**Robot vacuum mop with washing dock**

**Who and why**
Households with mixed hard floors and carpet want floors vacuumed and mopped daily without handling dust or dirty cloths. The robot cleans; its dock charges it, empties its dust, and washes and dries its mops.

**Business**
- 60,000 sets a year
- Factory cost: €160 a set at most

**Robot**
- Passes under furniture with 110 mm of clearance
- Crosses 20 mm door sills; travels at 0.25 m/s or more
- 20 kPa suction; 30 minutes per charge with everything at full power
- Holds at least 250 ml of dust; carries 0.25 kg of dust and water
- Leaves no unmopped strip wider than 10 mm along a straight wall
- Keeps wet mops off carpet with pile up to 8 mm
- Finds its way in the dark and stops at stairs

**Dock**
- With the robot parked and lids shut, fits a space 420 mm wide, 450 mm deep and 520 mm high, mains lead aside
- Clean and waste water: 3.4 litres each, carried to the sink by hand
- Stores at least six full robot bins of dust
- Washes the mops with water at 60 °C or more, and dries them within five hours
- 230 V through a standard C14 appliance inlet; 1,500 W at most

**Both**
- Robot and dry dock together: 12 kg at most
- Indoor use, with hair, grit, spilt water and detergent
- Household appliance safety to IEC 60335-1 and IEC 60335-2-2
- The user can reach everything that needs rinsing or replacing regularly

**Open**
Layout, drives, materials, processes and suppliers.

**Design reasoning**

**Where the robot parks**

The dock's space decides the layout. Working under low furniture pushes the robot's volume outward, and mine comes to 351 mm across and 345 mm long. If the dock stood wholly behind it, 450 − 345 leaves 105 mm of depth. Tanks that thin are hard to wipe out by hand, and a bag with its motor in line needs nearly twice that. So the robot's rear half goes under the tower. The tower is 227 mm deep, the nose stands out in front, and the parked pair measures about 395 mm. Above the bay comes the dust bag, with its motor behind and the pumps and heater at its sides, then two tanks side by side at the top, where they lift straight out.

**Sweep first, mop last**

The robot must not drive over what it has mopped. From front to rear I place the caster, battery, roller between the wheels, dust bin and mops. A flat dragged cloth is cheaper, but the dock would need a mechanism to scrub it. Two spinning pads clean themselves on fixed ribs in the tray, so I take those, 126 mm across.

Fixed pads reach only 64 + 63 = 127 mm from the centre line and would leave 49 mm dry beside the wall. The right pad's gear case therefore swings 56° on a 55 mm arm and puts its cloth 3 mm beyond the bumper. A spring pulls it out, so it folds when it strikes something; a crank pushes it in. With 3 N on the cloth, friction up to 1.2 and a mean radius of 43 mm, the floor twists the arm with 3 × 1.2 × 0.043 = 0.15 N m. The spring's 21 N on an 8.5 mm lever gives 0.18 N m. That margin is thin, and driving forward drags the cloth back and uses up most of it, nearly 0.02 N m. A stiffer spring would take the small gearmotor further past its rating: I estimate that it already needs 0.1 N m for a moment, against 0.08 rated and 0.2 peak. Spring and gearmotor must be sized again together before release.

Each pad hangs on a hexagon spindle that slides in its output gear. A crank of 7.5 mm radius lifts it 10 mm, and 6 N × 7.5 mm = 0.045 N m is well within the same gearmotor's rating.

**Five gearboxes from one set of gears**

Wheels, side brush and pads all need slow torque. Five bought gearmotors would be simple, but the cost aim speaks against them. I use plain brushed 370 motors and mould the gears: one pinion, one first gear and one second gear serve all five boxes, so each of those moulds makes 300,000 pieces a year. Only the output gears differ. The ratios are 50/12 × 46/12 × 44/12 = 58.6 for the wheels and 50.6 for the others.

At 4,700 rpm the wheels turn at 80 rpm; on a 35 mm radius that is 0.29 m/s. I budget 4 kg for the robot and 0.25 kg of load, or 42 N. If deep carpet resists with 0.3 of that, each wheel needs 12.5 × 0.035 / 2 = 0.22 N m against 0.35 rated. At the 0.9 N m peak the two tyres could push with 51 N, so grip gives out before the motors do. The pads need 0.15 N m against 0.25.

Cases are glass-filled PA6 for stiff gear centres, with 1° of draft. Gears run on 2 mm steel pins and outputs in sintered bushes. PA6 gears mesh with acetal ones, since unlike plastics wear each other less. Each wheel hangs on an arm that pivots about its motor's axis, so the motor hardly moves its leads while the wheel drops 27 mm.

The 156 mm roller has its own 385 motor and a 3.6:1 toothed belt: 0.06 N m at 1,000 rpm is 6.3 W from an 8 W motor. Its housing floats on two trunnions and follows the floor.

**Under the sofa, over the sill**

A camera would save the turret but fails in the dark, so a laser scanner goes in, sunk into the deck, with its cap at 97 mm. Four downward sensors watch for stairs.

The chassis floor is 21 mm up, but the battery cover hangs to 12 mm. Two skids beside the caster lift the nose onto a sill, and a third leads the moulding gate's pip over it. A tyre of 35 mm radius meets a 20 mm edge 65° round from its lowest point. Climbing from rest by friction alone would need tan 65°, about 2.1, which rubber doesn't give, and staggered lugs would keep the edge out. So the lugs run right across the tread and are 3 mm deep: a sharp edge enters up to 2.6 mm between two of them, and the upper one bears on the sill's top. Each wheel then needs at most 42 N × 35 mm × sin 65° / 2 = 0.67 N m, against 0.9 at its peak. The gaps have a price in the dock: if they lie over the ramp's chocks, the parked robot can roll some 5 mm out, and the charging pins have only 4 mm of stroke. The wheel motors must then drive it back, which is to be tested.

**Water, heat and one socket**

The water pump gives 0.35 l/min. A 1,200 W flow heater warms that by 1,200 / (0.35/60 × 4,186) = 49 K, so 20 °C water, with a little heat lost, leaves the heater at about 68 °C. Waste rises 458 mm from the sump, which takes 4.5 kPa. I draw it up by evacuating the dirty tank, so no pump handles hair and grit.

The emptying motor takes 900 W. Together with heater and supply that makes 2,190 W, so relays never run both: 1,200 + 20 V × 4.5 A = 1,290 W.

The bag chamber's rear wall, about 228 × 120 mm inside, carries some 550 N at 20 kPa. Seven ribs brace it; their stress and the wall's sag are still to be worked out.

**Plastics and processes**

At this volume nearly everything is injection moulded. Chassis, upper shell and bin are ABS. The tower's outer shells are flame-retardant ABS; bay liner, bag chamber and motor cup are flame-retardant PC-ABS, because mains parts and heat are close. Tanks and wash tray are PP, for detergent. Gaskets are die-cut foam, which needs only a steel-rule die. Spindles are sawn from ferritic stainless hexagon bar, so a magnet holds the pad. The caster's stem and the arm's pivot are the same cold-headed pin.

**Leads, assembly and care**

Leads to the swinging arm pass over its pivot; the laser and refill hose have slack, so the upper shell can be lifted. The caster goes into the chassis first, from below, while its clip can still be fitted from inside. Gearboxes and roller unit are built on the bench and follow from above, then the main board, then the shell. Battery, roller and pads go in after it, from below. In the dock, the liner goes over the tray, the chamber onto the liner, and the tower round both.

The user lifts out bin, bag and tanks, pulls off the pads and unclips the roller guard. The washboard lifts 6 mm and draws out over the ramp.

**Against the brief**

- Furniture: met, 97 mm.
- Dock space: met, about 378 mm wide with the side brush at its widest, 395 deep, 483 high.
- Mass: met on an estimate of 10 kg; to be weighed.
- Sills: missed, and this is the weakest point. The bumper's sloping lower edge, 18.8 mm up, touches a 20 mm sill and may trip its switches. The strip's lip and guides are 2.1 mm thick and slide under the chassis floor, which is 21 mm up, so to clear 20 mm they need recesses in that floor. How these pass the stair sensors at the sides and keep the bumper's stops has still to be worked out before release; the model doesn't have them. The wheels can climb from rest by the sum above, but the lugs' hold on rounded sills is to be tested: there a wet floor or a slow approach may defeat it.
- Speed: met, 0.29 m/s.
- Suction: the fan is rated at 20 kPa; at the roller, to be tested.
- Running time: 75 Wh against about 127 W (fan 80, other motors 39, electronics some 8) gives 35 minutes; to be tested, and the motors' losses and ageing will eat into it. Thirty minutes allow 150 W, so the motors would have to be 63% efficient, which small brushed ones hardly reach. The pack needs cells of more than 2,600 mAh.
- Dust: met, about 300 ml. The 0.25 kg load is in the drive sums.
- Wall strip: met on the right side only, and only if the robot keeps its bumper within 12 mm of the wall, which is to be tested. While that pad is out, some 54 mm between the pads stays dry until the next lane; with it in, 2 mm does.
- Carpet: to be tested. The 10 mm of lift leaves 2 mm over an 8 mm pile, and less if the wheels sink deeper than the caster and the tail drops. A difference of 2 mm already puts the cloth's rear edge on the pile; the lift cranks then need a larger radius.
- Darkness and stairs: provided for, to be tested.
- Tanks: met as volumes. The clean one holds about 4.2 litres to the brim, though its sensor reads empty with about a quarter of a litre left. The dirty one sets the height of both: its standpipes end 14 mm below the rim, so it takes about 3.8 litres, which leaves room for a float that shuts early. Tanks 25 mm lower would lose 25 mm × 270 cm², or 0.7 litre, and take only 3.1 litres of waste.
- Dust store: met; the bag is sold as 3 litres, and even the 2 litres of its drawn 212 × 104 × 93 mm hold over six bins.
- Wash: 68 °C calculated at the heater, for water that starts at 20 °C; at the mops, to be tested. Water below 12 °C would stay under 60 °C, unless the pump is slowed. Drying with 35 W: to be tested.
- Supply: met, C14 and 1,290 W, plus some 10 W lost in the power supply.
- Safety standards: to be tested. The turret has no bump switch, and there is no separate emergency button; the start button or a lifted wheel stops the drives. How the robot notices that its turret is caught has to be worked out.
- User care: met. The side brush needs a screwdriver and the fixed tray is wiped out in place; the rest comes out without tools.
- Hair, grit, spilt water and detergent: not shown. Spills in the tank well drain to the tray, but lids, well and pad discs are ABS, which detergent can crack under stress; that needs a soak test or a change to PP.
- Cost: not costed; parts and moulds must be priced against the €160 before release. The shared gears, brushed motors, common pin and die-cut seals serve it.

design.py (build123d, millimetres) builds the pieces and their assembly, and ends with product, the parts list, where each made piece names the folder of its shop programs. Part 1 of 5:

FILE: design.py
"""Robot vacuum and mop, parked in its washing station."""

from collections import namedtuple
from math import acos, asin, atan2, copysign, cos, degrees, dist, pi, radians, sin, sqrt, tan

from build123d import *


# ---- Mouldings and screws -------------------------------------------------------------------------
WALL = 2.2
DRAFT, FILLED_DRAFT = 0.5, 1  # glass-filled cases take more
SHUT_OFF = 3  # the draft of a notch, where one half of the mould shuts on the other
CORNER, RIB_ROOT = WALL / 2, 0.6  # inside radii between walls, and at the foot of a rib
LEAD_IN = 0.3
BACKLASH = 0.12  # of the module, off each gear's teeth
Screw = namedtuple("Screw", "d pilot clear boss head head_high")
SMALL = Screw(2.2, 1.75, 2.4, 4.6, 4.2, 1.8)  # ST2.2 pan head, thread-forming
LARGE = Screw(2.9, 2.3, 3.2, 6.0, 5.5, 2.4)  # ST2.9

# ---- Robot, outside: from the floor under its centre; it faces -y, and its left is +x ---------------
TILT = 3  # the ramp's slope
RAMP_MID = 11.3  # the ramp's height under the robot's centre
RUN = 450  # from the station to open floor
BODY_R = 166.5
FLOOR = 21  # the chassis's underside, clear of a 20 sill
FLOOR_TOP = FLOOR + WALL
SEAM = 32.5  # between white and grey
DECK = 75.3  # the upper shell's underside
DECK_TOP = DECK + WALL
TOP = 80
LID_FRONT_R, DECK_FRONT_R, NOTCH_Y = 158, 150, 9.5
BUMPER_R, BUMPER_TOP_R, BUMPER_AHEAD, BUMPER_END = 175.3, 171.7, 3, 14
BUMPER_TRAVEL, BUMPER_END_GAP = 3, 4.3  # its switches trip after 2.4, or when a push on its flank has skewed it by 1 degree
STRIP_LOW = 18.8
STRIP_SCREW_R, STRIP_SCREWS_AT = 171.6, (-69, -45, -18, 18, 45, 69)  # bearings off the front
STRIP_SCREWS = [(STRIP_SCREW_R * sin(radians(a)), -BUMPER_AHEAD - STRIP_SCREW_R * cos(radians(a))) for a in STRIP_SCREWS_AT]
STRIP_HOLE, STRIP_SLOTS = 2.6, (1.4, 1, 0, 0, 1, 1.4)  # the outer holes are so much longer along the arc, for unlike shrinkage
FRONT_WINDOW = (-30.7, 30.7, 39.4, 67.8, 4)  # x, z, corner
SIDE_WINDOW = (-55, -31, 42, 70, 6)  # y, z, corner
TURRET, TURRET_R, TURRET_TOP, GROOVE_R = (0, -29), 33, 97, 40.3
TURRET_SEAT, TURRET_FLANGE = 72.7, 45.5
SHELL_GATE, GATE_RELIEF = (0, -90), 0.7  # the upper shell's gate; the room that a gate's vestige is given
BUTTON_Y, BUTTON_SIZE, BUTTON_PITCH, BUTTON_LOW, BUTTON_ARM = -116, (50, 16), 26, 70.7, 71.9
BUTTON_TIP, BUTTON_PRESS = 70.1, 0.9  # just over the switches; degrees

# ---- Gears: module, teeth, profile shift -------------------------------------------------
PINION, FIRST_WHEEL = (0.5, 12, 0.3), (0.5, 50, -0.3)
FIRST_PINION, SECOND_WHEEL = (0.6, 12, 0.3), (0.6, 46, -0.3)
LAST_PINION, WHEEL_OUTPUT, UPRIGHT_OUTPUT = (0.8, 12, 0.3), (0.8, 44, -0.3), (0.8, 38, -0.3)
LAYER_1, LAYER_2, LAYER_3 = (2.2, 5.2), (5.6, 9.4), (9.8, 14.8)  # from the motor's face
FIRST_WEB = LAYER_1[0] + 1.2  # the sunk face of the first wheel
CASE_WALL, CASE_FLOOR, CASE_RIM, CASE_TOP = 1.8, 1.6, 15.4, 17
GEAR_PIN, GEAR_PIN_SEAT, GEAR_PIN_LONG = 2, 1.98, 18
INNER_BUSH, OUTER_BUSH = (10, 13, 4), (12, 15, 4)  # sintered bushes: bore, outside, long
DRIVE_HEX = 7
MOTOR_370 = (24.4, 30.8, 17)  # can, length, M3 holes apart
MOTOR_385 = (27.7, 38, 16)  # M2.5 holes
N20_HOLES, N20_LONG = 9, 24  # M1.6; from its face to its encoder


def apart(a, b):
    return a[0] * (a[1] + b[1]) / 2


def polar(r, angle, about=(0, 0)):
    return about[0] + r * cos(radians(angle)), about[1] + r * sin(radians(angle))


def bearing_to(a, b):
    return degrees(atan2(b[1] - a[1], b[0] - a[0]))


def both(*points):
    """The points, each followed by its mirror image across x = 0."""
    return [(side * p[0], *p[1:]) for p in points for side in (1, -1)]


Train = namedtuple("Train", "motor first second output gear motor_holes circles screws")
FIRST_AT = apart(PINION, FIRST_WHEEL)
SECOND_AT = FIRST_AT + apart(FIRST_PINION, SECOND_WHEEL)
ARM_LONG = SECOND_AT + apart(LAST_PINION, WHEEL_OUTPUT)
WHEEL_TRAIN = Train((0, 0), (FIRST_AT, 0), (SECOND_AT, 0), (ARM_LONG, 0), WHEEL_OUTPUT, 90,
                    [(0, 0, 14.2), (ARM_LONG, 0, 18.9)], [(41, 16.4), (41, -16.4), (-13, 0)])
UPRIGHT_SECOND = (apart(LAST_PINION, UPRIGHT_OUTPUT), 0)
UPRIGHT_FIRST = polar(apart(FIRST_PINION, SECOND_WHEEL), 40, UPRIGHT_SECOND)
UPRIGHT_MOTOR = polar(FIRST_AT, -80, UPRIGHT_FIRST)
UPRIGHT_TRAIN = Train(UPRIGHT_MOTOR, UPRIGHT_FIRST, UPRIGHT_SECOND, (0, 0), UPRIGHT_OUTPUT, 10,
                      [(0, 0, 16.5), (*UPRIGHT_MOTOR, 11.8), (*UPRIGHT_FIRST, 13.5)], [(13.6, 19.4), (10.6, -15.5), (41, -13.3)])

# ---- Wheels and caster -------------------------------------------------------------------
WHEEL_R, WHEEL_WIDE, WHEEL_X, AXLE_Y = 35, 18, 117, 8
ARM_X, PIVOT_Z, DROP = 128, 41, 30
ARM_SLOPE = degrees(asin((PIVOT_Z - WHEEL_R) / ARM_LONG))
PIVOT_Y = AXLE_Y - ARM_LONG * cos(radians(ARM_SLOPE))
WHEEL_WELL = (104.5, 151.4, -65.6, 47)
SLEEVE_D, STUB_D = 28.8, 8
HOOD_ROOF, HOOD_SCREWS = 60, [(100, -66), (156, 14), (140, 51.6)]
HORN_X, HORN_WIDE, HORN_R, SPRING_ANCHOR = ARM_X + CASE_RIM - 1.2, 8, 27.5, 30
WHEEL_SPRING = (0.7, 7.5, SPRING_ANCHOR - PIVOT_Y - HORN_WIDE / 2)  # wire, outside, fitted; 2.4 N at the tyre, so that the drive's thrust leaves the arm on its stop
SWITCH_STROKE, SWITCH_PRESSED, PLUNGER_OUT = 1.6, 1.1, 2  # it trips after 0.5
HORN_PIN, HORN_PIN_R, HORN_PIN_AHEAD = 3.6, 30.4, 3.4  # presses the drop switch at the end of the drop
DROP_SWITCH = (131.4, PIVOT_Y + HORN_PIN_R * sin(radians(DROP - HORN_PIN_AHEAD)) + HORN_PIN / 2 + PLUNGER_OUT - SWITCH_PRESSED, 65.2)
CASTER, CASTER_TRAIL, CASTER_R, FORK_TOP = (0, -125), 7, 13, 28.5
CASTER_GATE, CASTER_GATE_DRILL = (6.6, 0, 1), 2.5
PIVOT_PIN, PIVOT_BORE = (4, 24.6), 4.1  # shank, from the head to the clip's groove
PIVOT_PIN_LONG = 29

# ---- Roller ------------------------------------------------------------------------------
ROLLER_Y, ROLLER_R, ROLLER_ENDS = -2, 20, (-80, 76)
ROLLER_TUBE, BLADE_R = (20, 1.5), ROLLER_R + 0.5  # the blades press on the floor
ROLLER_OPENING, BELT_OPENING = (-102, 103.3, -31, 29.8), (74, 103.3, -35, 33.6)
HOUSING = (-90.2, 86, -26.2, 24.8)
HOUSING_FLANGE, GUARD = 26.3, (4.5, 6.5)
GUARD_EDGES, GUARD_HOOKS, GUARD_RUNNERS = (-29.8, 28.2), [(-64, -54), (59, 69)], (-92, 82.5)  # y; x; x
FLOAT_Y, FLOAT_RANGE, FLOAT_ARM, TRUNNION = -58, (-2, 5), (82.5, 85), 5  # the housing trails on two arms: 2 down and 5 up at the roller
TRUNNION_TOP, TRUNNION_X, TRUNNION_SCREW = HOUSING_FLANGE + TRUNNION / 2 + 0.15, 77, 6.2
TRUNNION_SCREWS = both((TRUNNION_X, FLOAT_Y - TRUNNION_SCREW), (TRUNNION_X, FLOAT_Y + TRUNNION_SCREW))
THROAT, THROAT_TOP, FLOAT_STOPS = (-38, 23, -4, 19), 55, [(-20, 8), (12, 8)]
BELT_SCREWS = [(-30.5, HOUSING_FLANGE), (29, HOUSING_FLANGE)]  # y, z
BELT_PITCH, BELT_TEETH = 2, (36, 10)  # GT2, 128 long
BELT_CENTRES, BELT_ANGLE = 40.15, 118
BELT_MOTOR = polar(BELT_CENTRES, BELT_ANGLE)
BELT_CIRCLES = [(0, 0, 13), (*BELT_MOTOR, 11.3)]
BELT_COVER_SCREWS = [polar(19.5, BELT_ANGLE), polar(BELT_CENTRES + 10, BELT_ANGLE)]
BELT_RIM, SQUARE = 14.4, 6.4
OUTLET, INLET = (-34, 19, 42.8, 52.4, 3), (-34, 19, 42, 55, 3)  # of the housing and of the bin: x, z, corner
INLET_FRAME = (-46, 31, 31.5, 33.3)

UPRIGHT_Z = 42.4  # the upright motors' face
BRUSH, BRUSH_CASE_TURN, BRUSH_R, BRUSH_TURN = (-118, -84), -22, 81, 196
BRUSH_EARS = [(47, 26.5), (30, -23.5)]
PAD_X, PAD_Y, PAD_R, CLOTH = 64, 98, 63, 5
PAD_CASE_TURN, PAD_EARS = 12, [(52, 22), (8, -24.5), (-20.5, 12.5)]
SPINDLE_HEX, SPINDLE_FOOT, SPINDLE_LONG, CLIP_Z = 5, 8, 49.5, 13.3
PAD_SPRING_SEAT = 10.4
PAD_SPRING = (0.5, 7.4, UPRIGHT_Z - PAD_SPRING_SEAT - CLIP_Z - 0.6)  # 3 N on each pad with its own weight; more would unload the wheels
CRANK_R, CRANK_PIN, CRANK_LOW, CRANK_Z, LIFT_TURN, LIFT_FACE = 7.5, 5, 20, 53.5, 30, 23
CRANK_DOWN, CRANK_UP = 40, 97  # its stops: below level, where the pad floats, and past top centre
FLANGE_Z = CRANK_Z - CRANK_R * sin(radians(CRANK_LOW)) + CRANK_PIN / 2
LIFT, PAD_FLOAT = CRANK_R * (1 + sin(radians(CRANK_LOW))), CRANK_R * (sin(radians(CRANK_DOWN)) - sin(radians(CRANK_LOW)))
DRIP_NOZZLES = both((86, 130))
EDGE_ARM, EDGE_TURN, EDGE_SWING = 55, -120, 56  # swung out, the cloth stands 3 beyond the bumper's side
EDGE_PIVOT = polar(EDGE_ARM, EDGE_TURN, (-PAD_X, PAD_Y))
EDGE_TAIL, EDGE_TAIL_LONG, EDGE_TAIL_THICK = -67, 24.4, 3  # the crank pushes the arm in by its tail; the tail's bearing from the pivot
EDGE_CRANK = polar(CRANK_R / sin(radians(EDGE_SWING / 2)), EDGE_TAIL + EDGE_SWING / 2, EDGE_PIVOT)
EDGE_CRANK_RANGE = (-10, 180 + EDGE_SWING)  # from its stop, through one dead centre, to the other
EDGE_HORN, EDGE_HORN_R, EDGE_HORN_D = 180 - EDGE_SWING / 2, 9.6, 5  # a spring pulls the arm out, and lets it fold when the pad strikes something
EDGE_SPRING_X, EDGE_HORN_Y = polar(EDGE_HORN_R, EDGE_HORN, EDGE_PIVOT)
EDGE_ANCHOR, EDGE_LUG_LONG, EDGE_SPRING_Z = -18, 12, PIVOT_Z + WALL / 2
EDGE_SPRING = (0.9, 6.6, EDGE_HORN_Y - EDGE_HORN_D / 2 + 0.1 - EDGE_ANCHOR)  # 3 N at the pad when it is out, against the drag of the spinning cloth
EDGE_STAY_Z, EDGE_STAY_ROOT = FLOOR + PIVOT_PIN[1] + 1.2, (12, 118)  # the hood's stay for the pivot pin lies over the clip; its ends on the hood, in y and -x
BLISTER, BLISTER_TOP = 38.8, UPRIGHT_Z + 1  # room in the body's side for the nose of the swung arm
BRACKET_Z, BRACKET_RIM, BRACKET_SCREWS = 40, 36.5, [(-62, 42), (-56, 50)]

# ---- The rest of the robot's inside ------------------------------------------------------
BATTERY_BAY, BATTERY_ROOF, BELLY = (-67, 67, -93.4, -53.6), 53, 12
COVER_SCREWS = both((50, -105), (48, -42))
BATTERY_PLUG, PLUG_SCREWS, PLUG_FOOT = (48, 62, -69, -59, 2), [(43.5, -68), (66, -64)], 62.6
BATTERY_SOCKET = BATTERY_ROOF + 4.6  # the top of the pack's connector, which stands clear above its cells
BOARD_Z, BOARD_SIDES, BOARD_REAR, BOARD_R = 61, (-68, 116), -78, 150
BOARD_SCREWS = both((62, -92.5))
FRONT_TOWERS, REAR_TOWERS = both((40, -126)), both((141.5, 66), (62, 145))
MAGNETS = both((72, -120), (130, 72))
TURRET_SCREWS = [polar(TURRET_FLANGE - 3.2, a, TURRET) for a in (0, 90, 180, 270)]
LASER_EAR, LASER_SCREWS = 64, [polar(38, a, TURRET) for a in (20, 160, 225, 290)]
BUTTON_SCREWS, BUTTON_ROOT = both((11, -141)), -137.5
# side-entry sockets: x and y at the board's edge, and the bearing in which each faces
SOCKETS = {name: (x, BOARD_REAR, 90) for name, x in (("right wheel", -58), ("pump", -44.5), ("right pad", -30), ("edge arm", -12.5), ("laser", 2), ("dock", 16.5), ("left pad", 34), ("roller", 48.5),
                                                     ("charge", 58), ("battery", 71), ("left wheel", 87), ("fan", 105))}
SOCKETS |= {name: (BOARD_SIDES[0], y, 180) for name, y in (("side brush", -108), ("wall", -118.5))}
SOCKETS |= {name: (*polar(BOARD_R - 0.3, a), a) for name, a in (("right cliffs", -112), ("right bumper", -106.5), ("obstacle", -75), ("left bumper", -69.5), ("left cliffs", -64), ("carpet", -58), ("speaker", -53))}
BIN, BIN_TOP, BIN_LID = (-40.5, 40.5, 36, 141), 73.75, 74.8
BIN_CATCH, BIN_CATCH_Z, BIN_WELLS = (-6, 6), 62.8, (-8, 88)  # x; z; x and y
BIN_GATE = (0, sum(BIN[2:]) / 2)
FAN, FAN_X, FAN_D = (55, 48.5), (54, 100), 45  # y, z
FILTER, FILTER_DEEP = (41, 136, 29.3, 69.3, 1), 10  # y, z, corner
FILTER_SEAT, FILTER_FACE, FILTER_PLENUM = (39.8, 137.2, 28.1, 70.5, 2.2), BIN[1] + 1.05, 7
BIN_MAGNET, BIN_SENSOR_X, BIN_SENSOR_SCREW = (117, 35), (42.3, 46.3), [(51, 120)]  # y, z in the filter holder; the Hall switch stands behind the bin's guide
EMPTYING_PORT, DUCT, DUCT_SCREWS = (-13, 13, 26.5, 45, 2), (17, BIN[3] + 2.2, 52), both((22, 154))
FLAP_RECESS = 3.8  # the emptying flap lies so far inside the bin's wall, and passes hatch and gasket untouched
DOCK_Z, DOCK_FOOT, DOCK_SCREWS = 63.5, 57.5, both((11, 149.5))  # the docking sensor looks straight at the station's beacon
REAR_WINDOW = (-14, 14, DOCK_Z - 5, DOCK_Z + 5, 3)
PORT_Z = 37
TANK, TANK_LOW, TANK_SEAM, TANK_TOP = (-102, -49.5, -33, 30), 50.4, 66, 74.5
TANK_SCREWS, TANK_BARBS = [(-77.5, -38.5), (-55, 36.5)], [(-64, 54.4), (-70, 61.5)]  # barbs: x, z
SPIGOT, SPIGOT_BORE, SPIGOT_LONG, TANK_VENT = 3, 1.2, 4, (-90, 0)  # for silicone hose 3.5 x 2
PUMP, PUMP_SCREWS, PUMP_INLET, PUMP_OUTLET = (0, -42), [(-26.5, -42), (26.5, -42)], (-27, -47.5, 39), 45
UPSTAND, BUMPER_SPRING_X, BUMPER_SPRING_Z = (55, 75, -140, -137.6), 58.6, 27.4
BUMPER_SPRING, BUMPER_SPRING_PEG = (0.45, 5.6, 17), 1.4  # half the height of the pegs in its ends
BUMPER_SWITCH = (69.8, UPSTAND[3] + BUMPER_TRAVEL + PLUNGER_OUT - SWITCH_PRESSED, 28.5)
CLIFF_SENSORS, CLIFF_EAR = [(40, -146, 0), (-40, -146, 180), (156.4, -13, 90), (-156.4, -13, 90)], (11.5, 0)  # x, y, turn; each tyre has one outside it and ahead of its axle
OBSTACLE_Z, OBSTACLE_SCREWS = 40, both((22, -148))
WALL_SENSOR_AT, WALL_SENSOR_FOOT = 195.3, (158.6, -17, 34)  # bearing from the centre; along it, across it, z
CARPET_SENSOR, SPEAKER = (90, -108), (121, -88)
CONTACT_AT, CONTACT_SCREW_R, CONTACT_Z, CONTACT = 15.3, 157.5, 33, (12, 14, 0.5)  # bearing off the rear; wide, high, thick
CHASSIS_PIP, SKID_X, SKID_LOW = (0, -34.5), 27.2, 7.5
SKID = [(-155.5, FLOOR + 0.5), (-128, SKID_LOW, 12), (-108, SKID_LOW, 6), (-101, BELLY), (-101, FLOOR + 0.5)]  # y, z, corner
PIP_SKID = [(-46.5, FLOOR + 0.5), (-46, BELLY + 1.5), (CHASSIS_PIP[1] - 2.5, SKID_LOW), (CHASSIS_PIP[1], SKID_LOW), (CHASSIS_PIP[1], FLOOR + 0.5)]  # y, z; it starts behind the battery cover
REFILL, REFILL_HOLE, REFILL_BARB = (-26, 62), 10, (-10, -11.5)  # x, z; across; the barb's end from the valve's face, x and y
REFILL_FACE = sqrt(BODY_R ** 2 - REFILL[0] ** 2)
VENTS = [(y, y + 2.6, 40, 68, 1.2) for y in range(90, 122, 6)]  # y, z, corner

# ---- Station: from the floor under the parked robot's centre -----------------------------------------
TOWER_HALF, TOWER_FRONT, TOWER_REAR, TOWER_HIGH, TOWER_WALL = 178, -12, 215, 483, 3
FRONT_CORNER, REAR_CORNER = (94, 53), (68, 38)  # the two arcs that blend each corner
BAY_HALF, JAMB_Y, PANEL_EDGE, PANEL = 166.6, 21, 33, (133, 279)
LIGHT = (-9.8, 9.8, 288.7, 293.7, 2.4)
RAMP_FRONT, RAMP_REAR, RAMP_CORNER, RAMP_MARGIN = -153, 31, 46, 2.9
TRACK, TRACK_PITCH = (110, 152), 6
LID_INSET, LID_GAP, LID_MARK = 8, 3, (84, 110)
# inside the station
BASE = 3
BASE_TOP = BASE + WALL
FEET, RAMP_PEGS = both((162, 72), (112, 198)), both((150, 43))
CEILING = 133.5
CEILING_TOP = CEILING + WALL
BAY_REAR, SHELF, GUTTER_Y = 172, 28, 164
LINER_SCREWS = both((163, 104), (139, 138), (108, 165))
DRYING_TUBE, WASH_NOZZLE, WASTE_PICKUP = (64, 192), (-42, 190), (-63, 192)
DRAIN_NOZZLE, EXHAUST_NOZZLE, TRAY_PROBE, PROBE_TIP = (26, 198), (42, 198), (32, 185), 10.5  # the probe's tip lies 1.8 under the tray's lowest rim
SUMP, SUMP_FLOOR, TRAY_FLOOR = (-73, -53, 183, 201, 3), 3, BASE_TOP + 1.8
WASHBOARD_LIFT, STRAINER_Y = 6.1, (173, 178)  # lifted so far, the washboard draws out over the ramp
LINER_PIP, WELL_PIP = (0, 120), (0, 100)
CHAMBER, CHAMBER_Y, FRAME_Y, MAGNET_SEAT = (-116, 116, 148, 272), (-2.5, 112), 35.4, 34.4
CHAMBER_RIBS, CHAMBER_RIB_THICK = {6: (-35, 35, 53, 71, 89), 4.6: (-21, 21)}, 1.6  # their x, by height; the low ones stand behind the bag's collar
SHELL_FLANGE = (149, 190, PANEL[0] + 8, PANEL[1] - 11)  # x, z
SHELL_SCREWS, FRAME_SCREWS, PANEL_MAGNETS = both((160, 152), (160, 258)), both((100, 141.5)), both((134, 170), (134, 245))  # x, z
BAG_INLET, DUST_DUCT_D, DUST_DUCT_WALL, BAG_SENSOR = (0, 240), 30, 1.8, (6, 213)
BAG_LEAF = (-30, 30, 264.9, 266.5)  # x, z: the collar's long leaf, which slides in two rails and is the bag's handle
EMPTYING_MOTOR, EMPTYING_MOTOR_Y, EMPTYING_MOTOR_D = (-70, 212), (117, 195), 88
CUP_Y, CUP_SCREWS = 120, [polar(56, a, EMPTYING_MOTOR) for a in (45, 135, 225, 315)]
STATION_BOARD, STATION_BOARD_Y = (22, 114, 178, 268), 118
STATION_BOARD_SCREWS = [(x, z) for x in (STATION_BOARD[0] + 5, STATION_BOARD[1] - 5) for z in (STATION_BOARD[2] + 5, STATION_BOARD[3] - 5)]
STATION_SOCKETS = {"mains": (17, 80), "supply feed": (32, 80), "emptying motor": (50, 80), "heater": (72, 80), "20 V": (15.5, 7), "charging pins": (26, 5.5), "dryer": (35, 5.5),
                   "water pump": (44, 5.5), "air pump": (53, 5.5), "valve": (63.5, 5.5), "beacon": (75.5, 5)}
STATION_SOCKETS |= {name: (85, 13.5 + 6.5 * k) for k, name in enumerate(("light", "clean level", "dirty level", "tray level", "dirty tank", "bag"))}
UNIT_Z = CEILING_TOP + 8
HEATER, SUPPLY, WATER_PUMP, AIR_PUMP, DRYER, VALVE = (-142, 66), (142, 66), (-135, 107), (135, 107), (68, 140), (-62, 136)
UNIT_SCREWS = [*both((121.5, 66), (162.5, 66), (135, 88), (135, 126)), *[(x + side * ear, y) for (x, y), ear in ((DRYER, 44), (VALVE, 22)) for side in (1, -1)]]
WELL_SHELF, WELL_FLOOR, WELL_TOP, WELL_SCREWS = 301, 308, 470, both((130, 28))
WELL_INSET, WELL_WALL, WELL_DRAIN = TOWER_WALL + 1.6, 2.3, (26, 196)
REAR_SCREW_Y, REAR_LOW_SCREWS, REAR_HIGH_SCREWS = 205, both((104, 10.4)), both((60, 302.5))  # x, z
MAINS_INLET, MAINS_AT, MAINS_FACE = (-10, 10, -13.7, 13.7, 3), (100, 70), 209  # IEC 60320 C14, upright, with its screws 40 apart
MAINS_SCREWS = [(MAINS_AT[0], MAINS_AT[1] + side * 20) for side in (1, -1)]
BIG_TANK_LOW, BIG_TANK_RIM, BIG_TANK_FRONT, BIG_TANK_REAR, TANK_WALL = 316, 475, 6, 192.5, 2.4
CLEAN_PORT, DIRTY_PORTS, STANDPIPE_TOP = (-125, 145), [(125, 145), (95, 172)], 461
CLEAN_SPIGOT = (CLEAN_PORT[0], CLEAN_PORT[1] + 3.5)  # beside the pin that opens the tank's valve
LEVEL_SENSOR, TANK_SENSOR, SENSOR_SEAT = (-100, 90), (100, 90), 314
LEVEL_RISE = 10  # the clean tank's floor is raised over its sensor, and falls dry there while the valve still draws water
LEVEL_SEAT = SENSOR_SEAT + LEVEL_RISE
HANDLE_X, HANDLE_D, HANDLE_BEND, HANDLE_INSET = 83, 4, 5, 5.2  # a wire bail, which lies on the well's rim, under the sweep of the lid
HANDLE_Z = WELL_TOP + HANDLE_D / 2 + 0.03
LATCH_X, LATCH_WIDE, LATCH_Y, LATCH_Z = (40, 108), 12, 2.8, 466
LATCH_OPEN, HANDLE_OVER = 5, 154.5  # degrees
HINGE, HINGE_X, HINGE_R = (198, 477.5), (28, 100), 2.4  # y, z
KNUCKLE, KNUCKLE_PITCH, HINGE_PIN_LONG = 3.4, 3.65, 18
HINGE_TIGHT, HINGE_LOOSE = 1.98, 2.2  # a 2 pin's centre grooves grip the lid's middle knuckle, and its plain ends turn in the tank's eyes

ROBOT = Pos(0, 0, RAMP_MID) * Rot(TILT, 0, 0)


# ---- Outlines -------------------------------------------------------------------------------------

def discs(d, *points):
    with BuildSketch() as sketch:
        with Locations(*(points or [(0, 0)])):
            Circle(d / 2)
    return sketch.sketch


def rect(x0, x1, y0, y1, r=0):
    with BuildSketch() as sketch:
        with Locations(((x0 + x1) / 2, (y0 + y1) / 2)):
            RectangleRounded(abs(x1 - x0), abs(y1 - y0), r) if r else Rectangle(abs(x1 - x0), abs(y1 - y0))
    return sketch.sketch


def outline(points, r=0):
    """A polygon with corners of radius r; a third number in a point is that corner's own radius."""
    area = sum(a[0] * b[1] - a[1] * b[0] for a, b in zip(points, [*points[1:], points[0]]))
    with BuildSketch() as sketch:
        Polygon(*[p[:2] for p in (points if area > 0 else points[::-1])], align=None)
        for p in points:
            if radius := (p[2] if len(p) > 2 else r):
                fillet(sketch.vertices().sort_by_distance((p[0], p[1], 0))[0], radius)
    return sketch.sketch


def hexagon(across_flats):
    with BuildSketch() as sketch:
        RegularPolygon(across_flats / 2, 6, major_radius=False)
    return sketch.sketch


def wrapped(circles, grow=0):
    """The outline of a band laid counter-clockwise round circles (x, y, r)."""
    ring = [(x, y, r + grow) for x, y, r in circles]
    pairs = list(zip(ring, [*ring[1:], ring[0]]))
    normals = [bearing_to(a, b) - degrees(acos((a[2] - b[2]) / dist(a[:2], b[:2]))) for a, b in pairs]
    with BuildSketch() as sketch:
        with BuildLine():
            for k, (a, b) in enumerate(pairs):
                CenterArc(a[:2], a[2], normals[k - 1], (normals[k] - normals[k - 1]) % 360)
                Line(polar(a[2], normals[k], a), polar(b[2], normals[k], b))
        make_face()
    return sketch.sketch


def slot(a, b, width):
    return wrapped([(*a, width / 2), (*b, width / 2)])


def bar(a, b, width):
    return outline([polar(width / 2, bearing_to(a, b) + turn, p) for p, turn in ((a, -90), (b, -90), (b, 90), (a, 90))])


def grown(box, by):
    """The sizes of a rectangle, made larger all round."""
    return (box[0] - by, box[1] + by, box[2] - by, box[3] + by, *(max(r + by, 0) for r in box[4:]))


def d_bore(d, over_flat):
    return discs(d) & rect(-d, d, -d, over_flat - d / 2)


def spur(module, teeth, shift):
    """Involute teeth of 20 degrees, one of them on +x."""
    pitch, alpha = module * teeth / 2, radians(20)
    base, root, tip = pitch * cos(alpha), pitch - module * (1.25 - shift), pitch + module * (0.9 + shift)
    involute = lambda a: tan(a) - a
    half = lambda r: degrees((pi / 2 + 2 * shift * tan(alpha) - BACKLASH) / teeth + involute(alpha) - involute(acos(min(base / r, 1))))
    foot = max(base, root)
    radii = (foot, (foot + tip) / 2, tip)
    edges = []
    for k in range(teeth):
        middle, following = 360 * k / teeth, 360 * (k + 1) / teeth
        rise = [polar(r, middle - half(r)) for r in radii]
        fall = [polar(r, middle + half(r)) for r in radii[::-1]]
        gap = [polar(root, middle + half(foot)), polar(root, following - half(foot))]
        gap = [fall[-1], *gap, polar(foot, following - half(foot))] if base > root else gap
        edges += [Edge.make_three_point_arc(*rise), Edge.make_line(rise[-1], fall[0]), Edge.make_three_point_arc(*fall)]
        edges += [Edge.make_line(a, b) for a, b in zip(gap, gap[1:])]
    return Face(Wire(edges))


# ---- Features: each works on the part that is being built -----------------------------------------

SIDE = Plane.YZ  # sketch (y, z), heights along +x
FRONT = Plane.XZ  # sketch (x, z), heights along -y
SLOPE, SHUT_SLOPE = tan(radians(DRAFT)), tan(radians(SHUT_OFF))
OUTSIDE = 300  # a cut that runs out into the open


def edges_at(shape, z):
    return shape.edges().filter_by(lambda edge: all(abs((edge @ t).Z - z) < 1e-4 for t in (0, 0.5, 1)))


def prisms(outlines, z0, z1, draft=0, on=Plane.XY, root=0, tip=0):
    """Solids of the outlines from z0 to z1; they narrow on the way by the draft. root and tip: the radii of fillets round each end."""
    solids = []
    for face in [f for o in (outlines if isinstance(outlines, list) else [outlines]) for f in o.faces()]:
        solid = Solid.extrude(Pos(0, 0, z0) * face, (0, 0, z1 - z0))
        if draft:
            sides = [f for f in solid.faces() if abs(f.normal_at().Z) < 0.01]
            solid = solid.draft(sides, Plane((0, 0, z0), z_dir=(0, 0, z1 - z0)), draft)
        if tip:
            solid = solid.fillet(tip, edges_at(solid, z1))
        if root:
            around = solid.bounding_box()
            ground = Solid.extrude(Face.make_rect(2 * around.diagonal, 2 * around.diagonal, Plane((around.center().X, around.center().Y, z0))), (0, 0, z0 - z1))
            standing = solid + ground
            solid = (standing.fillet(root, edges_at(standing, z0) - ground.edges()) - ground).solid()
        solids.append(on * solid)
    return solids


def prism(shape, z0, z1, draft=DRAFT, on=Plane.XY, **fillets):
    return prisms(shape, z0, z1, draft, on, **fillets)[0]


def from_side(points):
    """A profile of (y, z), carried right across the product."""
    return prism(outline(points), -OUTSIDE, OUTSIDE, 0, SIDE)


def revolved(profile):
    """A solid of revolution about z, from a profile of (r, z) or (r, z, corner radius)."""
    return Solid.revolve(Plane.XZ * outline(profile).face(), 360, Axis.Z)


def pad(outlines, z0, z1, draft=DRAFT, on=Plane.XY, **fillets):
    """Extrudes from the root at z0 to the free end at z1."""
    add(prisms(outlines, z0, z1, draft, on, **fillets))


def pocket(outlines, z0, z1, draft=DRAFT, on=Plane.XY, corner=0):
    """Cuts from the mouth at z0 to the floor at z1."""
    add(prisms(outlines, z0, z1, draft, on, tip=corner), mode=Mode.SUBTRACT)


def plate(outlines, z0, z1, on=Plane.XY):
    pad(outlines, z0, z1, 0, on)


def window(outlines, z0, z1, on=Plane.XY):
    pocket(outlines, z0, z1, 0, on)


def turned(profile, points=((0, 0),), mode=Mode.ADD, on=Plane.XY):
    solid = revolved(profile)
    add([on * (Pos(*p) * solid) for p in points], mode=mode)


def bore(d, z0, z1, points=((0, 0),), lead=LEAD_IN, on=Plane.XY, draft=0):
    """A hole from its mouth at z0, with a lead-in chamfer; if drafted, it has its size half way down."""
    inward, taper = copysign(lead, z1 - z0), abs(z1 - z0) / 2 * tan(radians(draft))
    turned([(0, z0), (d / 2 + lead, z0), (d / 2 + taper, z0 + inward), (d / 2 - taper, z1), (0, z1)], points, Mode.SUBTRACT, on)


def bosses(points, z0, z1, screw=LARGE, depth=None, on=Plane.XY):
    """Screw bosses that stand on z0, with their pilot holes from z1."""
    root = screw.boss + 2 * abs(z1 - z0) * SLOPE
    pad([discs(root, p) for p in points], z0, z1, on=on)
    bore(screw.pilot, z1, z1 + copysign(depth or abs(z1 - z0), z0 - z1), points, on=on, draft=DRAFT)


def seats(points, z0, z1, screw=LARGE, on=Plane.XY):
    """Hollow towers from the outer face at z0 to a seat at z1; a screw goes in through each from outside."""
    up, widen = copysign(1, z1 - z0), abs(z1 - z0) * SLOPE
    well = screw.head / 2 + 0.35
    turned([(0, z0 + up), (well + 1.7 + widen, z0 + up), (well + 1.7, z1), (0, z1)], points, on=on)
    turned([(0, z0 - 3 * up), (well + widen + 0.03, z0 - 3 * up), (well, z1 - up * WALL), (screw.clear / 2, z1 - up * WALL), (screw.clear / 2, z1), (0, z1)],
           points, Mode.SUBTRACT, on)


def lying_boss(x, z, root, y0, y1):
    """A boss along y that grows out of the level wall at height root, cored from behind; its pilot hole runs from y0 to y1."""
    crown = z + copysign(3.1, z - root)
    block = prism(rect(x - 3.15, x + 3.15, y0, y1), root, crown)
    add(block & prism(slot((x, z), (x, 2 * root - z), 6.3), -y0 + copysign(1, y1 - y0), -y1 - copysign(1, y1 - y0), 0, FRONT))
    add(lying_pin(x, z, y0, y1), mode=Mode.SUBTRACT)
    pocket(rect(x - 1.3, x + 1.3, min(y0, y1) + 1.8, max(y0, y1) - 1.8), root - copysign(3, z - root), z - copysign(2.9, z - root))


def lying_pin(x, z, y0, y1, reach=1):
    """The pilot hole of such a boss, carried on outward by reach."""
    inward = copysign(1, y1 - y0)
    return prism(discs(LARGE.pilot, (x, z)), -y0 + inward * reach, -y1 + inward * 1.2, 0, FRONT)


def gate_relief(at, face, into):
    """A shallow dish in a level face, for the vestige of the neighbouring piece's gate."""
    turned([(0, face), (7, face), (3.5, face + into * GATE_RELIEF), (0, face + into * GATE_RELIEF)], [at], Mode.SUBTRACT)


def trim(*solids):
    add(list(solids), mode=Mode.INTERSECT)


# ---- Where the gearboxes stand in the robot ---------------------------------------------------------

def upright(centre, turn):
    """A gearbox with its motor on top: z runs down from the motor's face."""
    return Pos(*centre, UPRIGHT_Z) * Rot(0, 0, turn) * Rot(180, 0, 0)


def wheel_arm(side):
    """A suspension arm: x runs from the pivot to the axle, z outward from the motor's face."""
    return Plane((side * ARM_X, PIVOT_Y, PIVOT_Z), x_dir=(0, *polar(1, -ARM_SLOPE)), z_dir=(side, 0, 0)).location


def in_plan(place, points):
    return [tuple((place * Pos(*p)).position)[:2] for p in points]


def switch_holes(x, y, facing):
    """The two holes of a microswitch whose plunger stands at (x, y) and faces along y."""
    return [(x + side * 3.25, y - facing * 4.7) for side in (1, -1)]


BRUSH_BOX, PAD_BOX, EDGE_BOX = upright(BRUSH, BRUSH_CASE_TURN), upright((PAD_X, PAD_Y), PAD_CASE_TURN), upright((-PAD_X, PAD_Y), EDGE_TURN)
GEARBOX_SCREWS = in_plan(BRUSH_BOX, BRUSH_EARS) + in_plan(PAD_BOX, PAD_EARS)
GEARBOX_SEAT = UPRIGHT_Z - CASE_RIM
CLIFF_PLACES = [Pos(x, y) * Rot(0, 0, turn) for x, y, turn in CLIFF_SENSORS]
CLIFF_SCREWS = [in_plan(place, [CLIFF_EAR])[0] for place in CLIFF_PLACES]
WALL_SCREW = in_plan(Rot(0, 0, WALL_SENSOR_AT), [WALL_SENSOR_FOOT[:2]])
CARPET_SCREW, SPEAKER_SCREWS = [(CARPET_SENSOR[0], CARPET_SENSOR[1] + 12)], [polar(17, a, SPEAKER) for a in (45, 225)]
CONTACT_SCREWS = [polar(CONTACT_SCREW_R, 90 + side * CONTACT_AT) for side in (-1, 1)]
BUMPER_SWITCH_SCREWS = both(*switch_holes(*BUMPER_SWITCH[:2], -1))
DROP_SWITCH_SCREWS = switch_holes(*DROP_SWITCH[:2], -1)
CHARGING_PINS = both(((BODY_R - 0.2) * sin(radians(CONTACT_AT)), CONTACT_Z + 8))  # x, z
LOW_FOOT = 29  # where small units stand on their bosses


# ---- Chassis and covers -----------------------------------------------------------------------------

def cradles(side):
    """The two journals of a suspension arm, with their running play."""
    return [prism(discs(d + 0.2, (PIVOT_Y, PIVOT_Z)), side * (x - 1), side * (x + 3), 0, SIDE) for d, x in ((SLEEVE_D, WHEEL_WELL[0]), (STUB_D, WHEEL_WELL[1] - WALL))]


def journal_plugs(side, way):
    """Each fills a journal, and runs out in a cone: into the well if way is 1, and away from it if -1."""
    return [Plane((side * (x + inward * WALL / 2), PIVOT_Y, PIVOT_Z), z_dir=(side * inward * way, 0, 0))
            * revolved([(0, -1.6), (d / 2 + 0.1, -1.6), (d / 2 + 0.1, 1.6), (0, 1.6 + d / 2)]) for d, x, inward in ((SLEEVE_D, WHEEL_WELL[0], 1), (STUB_D, WHEEL_WELL[1], -1))]


def fan_ribs(root, tip):
    """Two ribs that grip the fan's boot."""
    boot = prism(discs(FAN_D + 3.1, FAN), FAN_X[0], FAN_X[1], 0, SIDE)
    add([rib - boot for rib in prisms([rect(x, x + 1.8, FAN[0] - 19, FAN[0] + 19) for x in (57, 71)], root, tip, DRAFT, root=RIB_ROOT)])


def blister(root, tip, wall_r, hollow):
    """Swells the body's wall, of radius wall_r, from the seam at root; it is hollow as far as that height."""
    ends = [polar(EDGE_ARM, EDGE_TURN + 180 + EDGE_SWING - short, EDGE_PIVOT) for short in (12, 0)]
    add(prism(slot(*ends, BLISTER + 2 * WALL), root, tip) - prism(discs(2 * wall_r), 0, TOP, 0))
    pocket(slot(*ends, BLISTER), root, hollow)


CHASSIS_TOP, SKIRT_LOW = DECK - 0.45, SEAM + 0.05


def chassis_notches():
    """The wall ends behind the bumper, where the upper shell's skirt takes over, and opens for the obstacle sensor, the wall sensor and the duct."""
    return [prism(rect(-OUTSIDE, OUTSIDE, NOTCH_Y - 0.8, OUTSIDE), DECK, SEAM, SHUT_OFF),
            prism(rect(-30.1, 30.1, -OUTSIDE, -156), DECK, OBSTACLE_Z - 1, SHUT_OFF),
            prism(Rot(0, 0, WALL_SENSOR_AT) * rect(158, OUTSIDE, -12.9, 12.9), DECK, SIDE_WINDOW[2] + 3, SHUT_OFF),
            prism(rect(-DUCT[0] - 0.8, DUCT[0] + 0.8, 158, OUTSIDE), SEAM + 1, FLOOR_TOP, SHUT_OFF)]


def wheel_rooms():
    w0, w1, front, rear = grown(WHEEL_WELL, -WALL)
    return prisms([outline([(s * w0, front), (s * w1, front, 5.6), (s * w1, rear), (s * w0, rear)], 2) for s in (1, -1)], FLOOR, PIVOT_Z, DRAFT)

def make_chassis():
    rim, low = BODY_R - 0.5, FLOOR + 1.5
    lean = (DECK - low) * SLOPE
    x0, x1, y0, y1 = WHEEL_WELL
    u0, u1, v0, v1 = UPSTAND
    abutment = v1 + BUMPER_SPRING[2]
    with BuildPart() as part:
        turned([(0, FLOOR), (rim - 1.5, FLOOR), (rim, low), (rim + lean, CHASSIS_TOP), (rim + lean - WALL, CHASSIS_TOP), (rim - WALL, FLOOR_TOP, 1), (0, FLOOR_TOP)])
        add(chassis_notches(), mode=Mode.SUBTRACT)
        blister(SEAM, FLOOR, rim - 1.6, FLOOR_TOP)
        # wheel wells, battery bay and caster well
        pad([outline([(s * x0, y0), (s * x1, y0, 9.4), (s * x1, y1), (s * x0, y1)], 4) for s in (1, -1)], FLOOR_TOP, PIVOT_Z, root=0.75)
        pad([bar((s * x, y), (s * min(max(x, x0 + 2), x1 - 2), min(max(y, y0 + 3), y1 - 2)), 1.8) for x, y in HOOD_SCREWS for s in (1, -1)], FLOOR_TOP, PIVOT_Z - 1)
        bosses(both(*HOOD_SCREWS), FLOOR_TOP, PIVOT_Z, depth=17)
        add(wheel_rooms(), mode=Mode.SUBTRACT)
        add(cradles(1) + cradles(-1), mode=Mode.SUBTRACT)
        pad(rect(*grown(BATTERY_BAY, WALL), 3), FLOOR_TOP, BATTERY_ROOF + WALL, root=CORNER)
        pocket(rect(*BATTERY_BAY, 1.5), FLOOR, BATTERY_ROOF, corner=CORNER)
        window(rect(*BATTERY_PLUG), BATTERY_ROOF - 1, BATTERY_ROOF + 3)
        bosses(PLUG_SCREWS, BATTERY_ROOF + WALL, PLUG_FOOT, SMALL, 5.5)
        well, stem = FORK_TOP + 5.55, FORK_TOP + PIVOT_PIN[1] - 0.3
        turned([(0, FLOOR), (28, FLOOR), (28, FLOOR_TOP), (26.7, FLOOR_TOP, CORNER), (26.5, well + WALL, 3), (4.2, well + WALL, CORNER), (4, stem), (0, stem)], [CASTER])
        turned([(0, FLOOR), (24.5, FLOOR), (24.3, well, 1), (0, well)], [CASTER], Mode.SUBTRACT)
        bore(PIVOT_PIN[0] + 0.2, well, stem, [CASTER])
        # openings in the floor
        with BuildSketch(mode=Mode.PRIVATE) as swing:
            with BuildLine(mode=Mode.PRIVATE):
                path = CenterArc(EDGE_PIVOT, EDGE_ARM, EDGE_TURN + 180, EDGE_SWING)
            SlotArc(path, 19)
        window([rect(*ROLLER_OPENING, 2), rect(*BELT_OPENING, 2), discs(19.6, BRUSH, (PAD_X, PAD_Y)), swing.sketch, discs(16.4, CARPET_SENSOR), *[p * rect(-8.2, 8.2, -4.2, 4.2, 1.5) for p in CLIFF_PLACES],
                discs(2.5, SPEAKER, *[polar(r, a, SPEAKER) for r, step in ((5, 60), (10, 30)) for a in range(0, 360, step)])], FLOOR - 1, FLOOR_TOP + 0.01)
        # the roller housing's two journals, and grooves for the inlet frame
        pad([rect(s * (TRUNNION_X - 4.4), s * (FLOAT_ARM[0] - 0.2), FLOAT_Y - 4.3, FLOAT_Y + 4.3) for s in (1, -1)], FLOOR_TOP, TRUNNION_TOP)
        bosses(TRUNNION_SCREWS, FLOOR_TOP, TRUNNION_TOP, SMALL, 5.7)
        journal = wrapped([(FLOAT_Y, HOUSING_FLANGE, TRUNNION / 2 + 0.1), (FLOAT_Y, SEAM, TRUNNION / 2 + 0.17)])
        add([prism(journal, s * (TRUNNION_X - 5), s * FLOAT_ARM[1], 0, SIDE) for s in (1, -1)], mode=Mode.SUBTRACT)
        f0, f1, g0, g1 = INLET_FRAME
        pad([rect(x - out * 1.8, x + out * 1.9, g0 - 1.6, g1 + 1.6) for x, out in ((f0, -1), (f1, 1))], FLOOR_TOP, PIVOT_Z)
        pocket(rect(*grown(INLET_FRAME, 0.22)), PIVOT_Z, FLOOR_TOP)
        # bumper guides: each window stops an upstand of the strip both ways; pushed on one flank, the bumper pivots on the far upstand, and the near one runs back onto its switch
        pad([rect(s * (BUMPER_SPRING_X - 4), s * (BUMPER_SPRING_X + 4), abutment - 0.05, abutment + 2) for s in (1, -1)], FLOOR_TOP, SEAM)
        plate([rect(s * (BUMPER_SPRING_X - 1.5), s * (BUMPER_SPRING_X + 1.5), abutment - 2, abutment + 0.5) for s in (1, -1)], BUMPER_SPRING_Z - BUMPER_SPRING_PEG, BUMPER_SPRING_Z + BUMPER_SPRING_PEG)
        window([r for s in (1, -1) for r in (rect(s * (u0 - 0.25), s * (u1 + 0.25), v0, v1 + BUMPER_TRAVEL),
                                             rect(s * (BUMPER_SPRING_X - 2.5), s * (BUMPER_SPRING_X + 2.5), abutment - 3, abutment + 0.06))], FLOOR - 1, BUMPER_SPRING_Z - BUMPER_SPRING_PEG)
        bosses(BUMPER_SWITCH_SCREWS, FLOOR_TOP, BUMPER_SWITCH[2], SMALL, BUMPER_SWITCH[2] - FLOOR)
        # bosses, towers and seats
        seats(FRONT_TOWERS + REAR_TOWERS, FLOOR, BOARD_Z)
        seats(GEARBOX_SCREWS, FLOOR, GEARBOX_SEAT)
        bosses(COVER_SCREWS, FLOOR_TOP, FLOOR + 9.5, depth=1)
        pad([discs(LARGE.boss, p) for p in COVER_SCREWS], FLOOR + 8, FLOOR + 9.5, 0)
        bore(LARGE.pilot, FLOOR, FLOOR + 8.2, COVER_SCREWS)
        pad([discs(SMALL.boss, p) for p in DUCT_SCREWS], FLOOR, FLOOR - 4.5)
        bore(SMALL.pilot, FLOOR_TOP, FLOOR - 3.2, DUCT_SCREWS)
        bosses(BOARD_SCREWS, BATTERY_ROOF + WALL, BOARD_Z, SMALL, 6.4)
        bosses(CLIFF_SCREWS + CARPET_SCREW + SPEAKER_SCREWS + PUMP_SCREWS + BIN_SENSOR_SCREW, FLOOR_TOP, LOW_FOOT, SMALL, 6.4)
        for points, top in ((OBSTACLE_SCREWS, OBSTACLE_Z), (WALL_SCREW, WALL_SENSOR_FOOT[2]), (CONTACT_SCREWS, CONTACT_Z), (BRACKET_SCREWS, BRACKET_Z)):
            bosses(points, FLOOR_TOP, top, SMALL)
        turned([(0, FLOOR_TOP), (3.9, FLOOR_TOP), (2.5, TANK_SEAM - 2), (0, TANK_SEAM - 2)], TANK_SCREWS)
        turned([(0, FLOOR), (2.3, FLOOR), (1.2, TANK_SEAM - 10.5), (0, TANK_SEAM - 10.5)], TANK_SCREWS, Mode.SUBTRACT)
        bore(SMALL.pilot, TANK_SEAM - 2, TANK_SEAM - 9, TANK_SCREWS)
        pad(discs(10, EDGE_PIVOT), FLOOR_TOP, GEARBOX_SEAT - 0.05)
        pad(discs(3, polar(CRANK_R, EDGE_TAIL - 90 + EDGE_CRANK_RANGE[0] - 31, EDGE_CRANK)), FLOOR_TOP, GEARBOX_SEAT - 0.4)  # the edge crank finds its zero on this
        bore(PIVOT_PIN[0] - 0.05, FLOOR, GEARBOX_SEAT, [EDGE_PIVOT])
        turned([(0, FLOOR_TOP), (SPIGOT / 2 + 0.1, FLOOR_TOP), (SPIGOT / 2, FLOOR_TOP + 8), (0, FLOOR_TOP + 8)], DRIP_NOZZLES)
        bore(SPIGOT_BORE, FLOOR, FLOOR_TOP + 8, DRIP_NOZZLES)
        # the bin's guides, the fan's cradle and stiffening ribs
        pad(rect(BIN[1] - 0.1, BIN[1] + 1.5, 96, 122), FLOOR_TOP, FLOOR_TOP + 3.4)
        pad([rect(s * 22, s * 36, BIN[3] - 0.1, BIN[3] + 1.5) for s in (1, -1)]
            + [rect(-BIN[1] + 0.1, -BIN[1] - 1.5, *y) for y in ((42, 66), (96, 122))], FLOOR_TOP, FLOOR_TOP + 6)
        gate_relief(BIN_GATE, FLOOR_TOP, -1)
        fan_ribs(FLOOR_TOP, FAN[1] - 13)
        pad([bar(polar(r0, a), polar(rim - 1.6, a), 1.4) for r0, a in ((133, -58), (148, 78), (148, 102))], FLOOR_TOP, FLOOR_TOP + 5)
        add([prism(rect(s * (SKID_X - 1), s * (SKID_X + 1), -160, -100), FLOOR, 5, root=CORNER) & prism(outline(SKID), -40, 40, 0, SIDE) for s in (1, -1)])  # skids lift the caster onto a sill
        turned([(0, FLOOR), (2.2, FLOOR), (2, SKID_LOW), (0, SKID_LOW)], [CHASSIS_PIP])  # gate pip
        add(prism(rect(-1, 1, -50, -30), FLOOR, 5, root=RIB_ROOT) & prism(outline(PIP_SKID), -40, 40, 0, SIDE))  # a third skid leads the pip over a sill
    return part.part


def lid_plan(front_r, rear_r):
    return discs(2 * front_r) + (discs(2 * rear_r) & rect(-200, 200, NOTCH_Y, 200))


def button_plan(grow=0):
    long, wide = BUTTON_SIZE
    return slot((-(long - wide) / 2, BUTTON_Y), ((long - wide) / 2, BUTTON_Y), wide + 2 * grow)


def shell_vents():
    return prisms([rect(*v) for v in VENTS], 100, 200, 0, SIDE)


def shell_rear_holes():
    return prisms([discs(REFILL_HOLE, REFILL), rect(*REAR_WINDOW)], -155, -200, 0, FRONT)


def skirt_notches():
    """The skirt's open front half, and its notches for the duct and the two contacts."""
    def notch(half, top):
        return prism(rect(*grown((-half, half, 160, OUTSIDE), (top - FLOOR) * SHUT_SLOPE)), FLOOR, top, SHUT_OFF)

    front = from_side([(-OUTSIDE, FLOOR), (NOTCH_Y + (DECK_TOP - FLOOR) * SHUT_SLOPE, FLOOR), (NOTCH_Y, DECK_TOP), (-OUTSIDE, DECK_TOP)])
    return front, [notch(DUCT[0] + 0.2, DUCT[2] + 0.2), *[Rot(0, 0, side * CONTACT_AT) * notch(6.3, CONTACT_Z + CONTACT[1] + 0.3) for side in (1, -1)]]


def make_upper_shell():
    """The deck under the lid, with the skirt round the rear half."""
    low, (front, notches) = SKIRT_LOW, skirt_notches()
    top_r = BODY_R - (DECK_TOP - low) * SLOPE
    with BuildPart() as part:
        turned([(0, DECK_TOP), (top_r, DECK_TOP), (BODY_R, low), (BODY_R - WALL, low), (top_r - WALL, DECK, CORNER), (0, DECK)])
        add(front, mode=Mode.SUBTRACT)
        plate(discs(2 * DECK_FRONT_R) & rect(-190, 190, -190, NOTCH_Y + 1), DECK, DECK_TOP)
        plate((discs(2 * DECK_FRONT_R - 1) - discs(2 * DECK_FRONT_R - 4.2)) & rect(-190, 190, -190, WHEEL_WELL[2]), DECK, DECK - 2.8)
        blister(low, BLISTER_TOP + WALL, BODY_R - 1.2, BLISTER_TOP)
        # turret recess, bin hatch, button and magnet pockets
        turned([(0, DECK), (TURRET_FLANGE + 2.5, DECK), (TURRET_FLANGE + 2.4, TURRET_SEAT - WALL), (0, TURRET_SEAT - WALL)], [TURRET])
        turned([(0, DECK_TOP), (TURRET_FLANGE + 0.4, DECK_TOP), (TURRET_FLANGE + 0.3, TURRET_SEAT), (31.5, TURRET_SEAT), (31.5, TURRET_SEAT - 3), (0, TURRET_SEAT - 3)], [TURRET], Mode.SUBTRACT)
        pad([discs(SMALL.boss, p) for p in TURRET_SCREWS], TURRET_SEAT - WALL, TURRET_SEAT - 6.4)
        bore(SMALL.pilot, TURRET_SEAT, TURRET_SEAT - 5.3, TURRET_SCREWS)
        bosses(LASER_SCREWS, TURRET_SEAT - WALL, LASER_EAR, SMALL)
        window([rect(*grown(BIN, 1.5), 4) + rect(BIN_CATCH[0] - 1, BIN_CATCH[1] + 1, BIN[2] - 3.3, BIN[3] + 3.3), button_plan(0.3)], DECK - 1, DECK_TOP + 1)
        turned([(0, DECK), (7.3, DECK), (7.2, DECK_TOP - 6), (0, DECK_TOP - 6)], MAGNETS)
        turned([(0, DECK_TOP), (5.6, DECK_TOP), (5.5, DECK_TOP - 2.1), (4.05, DECK_TOP - 2.1), (4.05, DECK_TOP - 4.1), (0, DECK_TOP - 4.1)], MAGNETS, Mode.SUBTRACT)
        bosses(BUTTON_SCREWS, DECK, BUTTON_ARM, SMALL, DECK_TOP - BUTTON_ARM)
        bosses(FRONT_TOWERS, DECK, BOARD_Z + 1.6)
        bosses(REAR_TOWERS, DECK, BOARD_Z)
        fan_ribs(DECK, FAN[1] + 13)
        pad([bar(polar(r, a), polar(top_r - 1.6, a), 1.3) for r, a in ((132, 20), (132, 60), (149, 76), (147, 90), (149, 104), (132, 160))], DECK, DECK - 2.9)
        rise = radians(FLOAT_RANGE[1])  # two posts stop the roller housing as it rises, and two lugs back the inlet frame
        pad([discs(3.2, p) for p in FLOAT_STOPS], TURRET_SEAT - WALL, HOUSING_FLANGE + (THROAT_TOP - HOUSING_FLANGE) / cos(rise) + (FLOAT_STOPS[0][1] + 1.5 - FLOAT_Y) * tan(rise))
        pad([rect(x, x + inward * 6, INLET_FRAME[2] - 1.7, INLET_FRAME[2] - 0.05) for x, inward in zip(INLET_FRAME[:2], (1, -1))], DECK, DECK - 3)
        # rear: a finger notch under the lid, emptying port, contacts, refill valve, docking window and exhaust
        add(prism(rect(-16.8, 16.8, 158.6, 170), DECK, DECK - 4) & prism(discs(2 * top_r - 2), DECK - 5, DECK, 0))
        pocket(rect(-15, 15, 160.4, 175, 3), DECK_TOP, DECK - 2.2)
        add(notches + shell_vents() + shell_rear_holes(), mode=Mode.SUBTRACT)
    return part.part


def make_top_lid():
    under = DECK_TOP + 0.05
    with BuildPart() as part:
        plate(lid_plan(LID_FRONT_R, BODY_R - 0.4), under, TOP)
        fillet(part.faces().sort_by(Axis.Z)[-1].edges().filter_by(GeomType.CIRCLE), 1)
        turned([(0, under), (GROOVE_R - 1.3, under), (GROOVE_R - 1.3, TOP - 1.3), (GROOVE_R, TOP), (0, TOP)], [TURRET], Mode.SUBTRACT)
        window(button_plan(0.3), DECK, TOP + 1)
        plate(discs(10.6, *MAGNETS) - discs(8.1, *MAGNETS), under, under - 2)  # magnet rings
        gate_relief(SHELL_GATE, under, 1)
    return part.part


TURRET_BORE = [(TURRET_R + 0.8, TURRET_SEAT), (TURRET_R + 0.7, TOP + 1.5), (TURRET_R, TURRET_TOP - 5)]  # r, z: the collar's foot and lip, and the roof's edge


def turret_room():
    return revolved([(0, TURRET_SEAT), *TURRET_BORE, (0, TURRET_BORE[-1][1])])


def make_turret_cap():
    foot, (lip, collar), (r, band) = TURRET_BORE
    post = outline([(r - 2.2, band + 0.5), (r - 0.1, band + 0.5), (r + 1.8, collar - 0.5), (r - 0.4, collar - 3)])
    with BuildPart() as part:
        turned([(0, TURRET_TOP), (r - 0.1, TURRET_TOP, 1.2), (r, band), (r - 2, band), (r - 2.1, TURRET_TOP - 2, 1), (0, TURRET_TOP - 2)])
        turned([foot, (TURRET_FLANGE, TURRET_SEAT), (TURRET_FLANGE, TURRET_SEAT + 2), (r + 2.3, TURRET_SEAT + 2, 1), (r + 2.1, collar, 0.6), (lip, collar)])
        window(rect(TURRET_FLANGE - GATE_RELIEF, OUTSIDE, -20, 20), TURRET_SEAT - 1, TURRET_SEAT + 3)  # a flat for the gate
        section, room = rect(r - 4, r + 4, -1.75, 1.75), turret_room()  # the inner part of a post is drawn downward, and the outer part upward
        post = ((prism(section, collar - 3, band + 1) - room) + (prism(section, band + 1, collar - 3) & room)) & prism(post, -2, 2, 0, FRONT)
        add([Rot(0, 0, a) * post for a in (0, 90, 180, 270)])
        window(discs(SMALL.clear, *[(x - TURRET[0], y - TURRET[1]) for x, y in TURRET_SCREWS]), TURRET_SEAT - 1, TURRET_SEAT + 3)
    return part.part


def make_button_strip():
    """One key on two thin arms; a finger on either end works the switch under it."""
    low = BUTTON_LOW
    with BuildPart() as part:
        pad(button_plan(), low, TOP - 0.2)
        fillet(part.faces().sort_by(Axis.Z)[-1].edges(), 0.6)
        plate([slot(*BUTTON_SCREWS, 6.4), *[bar((x, y), (x, BUTTON_Y), 3) for x, y in BUTTON_SCREWS]], low, BUTTON_ARM)
        pocket(button_plan(-1.5), low, TOP - 2, corner=0.8)
        pad([discs(3, p) for p in both((BUTTON_PITCH / 2, BUTTON_Y))], TOP - 2, BUTTON_TIP)
        window(discs(SMALL.clear, *BUTTON_SCREWS), low - 1, BUTTON_ARM + 1)
    return part.part


BUMPER_RIM, BUMPER_FLANGE = TOP - 0.5, DECK - 0.25
BUMPER_INSIDE = [(164.5, BUMPER_FLANGE), (167, BUMPER_RIM - WALL), (BUMPER_TOP_R - WALL + 0.17, BUMPER_RIM - WALL), (BUMPER_R - WALL, SKIRT_LOW)]  # r, z
STRIP_OUTSIDE = [(167.8, STRIP_LOW), (BUMPER_R - 0.1, 24.2, 1.5), (BUMPER_R + 0.4, SEAM)]


def bumper_skin(inset, beyond=0):
    """The bumper's cone, so far under its outside, and carried on so far beyond both edges."""
    low, high, flare = SKIRT_LOW - beyond, BUMPER_RIM + beyond, beyond * (BUMPER_R - BUMPER_TOP_R) / (BUMPER_RIM - SKIRT_LOW)
    return Pos(0, -BUMPER_AHEAD) * revolved([(0, low), (BUMPER_R - inset + flare, low), (BUMPER_TOP_R - inset - flare, high), (0, high)])


def front_opening(grow=0):
    return prism(rect(*grown(FRONT_WINDOW, grow)), 160, 200, 0, FRONT)


def side_opening(grow=0):
    return prism(rect(*grown(SIDE_WINDOW, grow)), -150, -200, 0, SIDE)
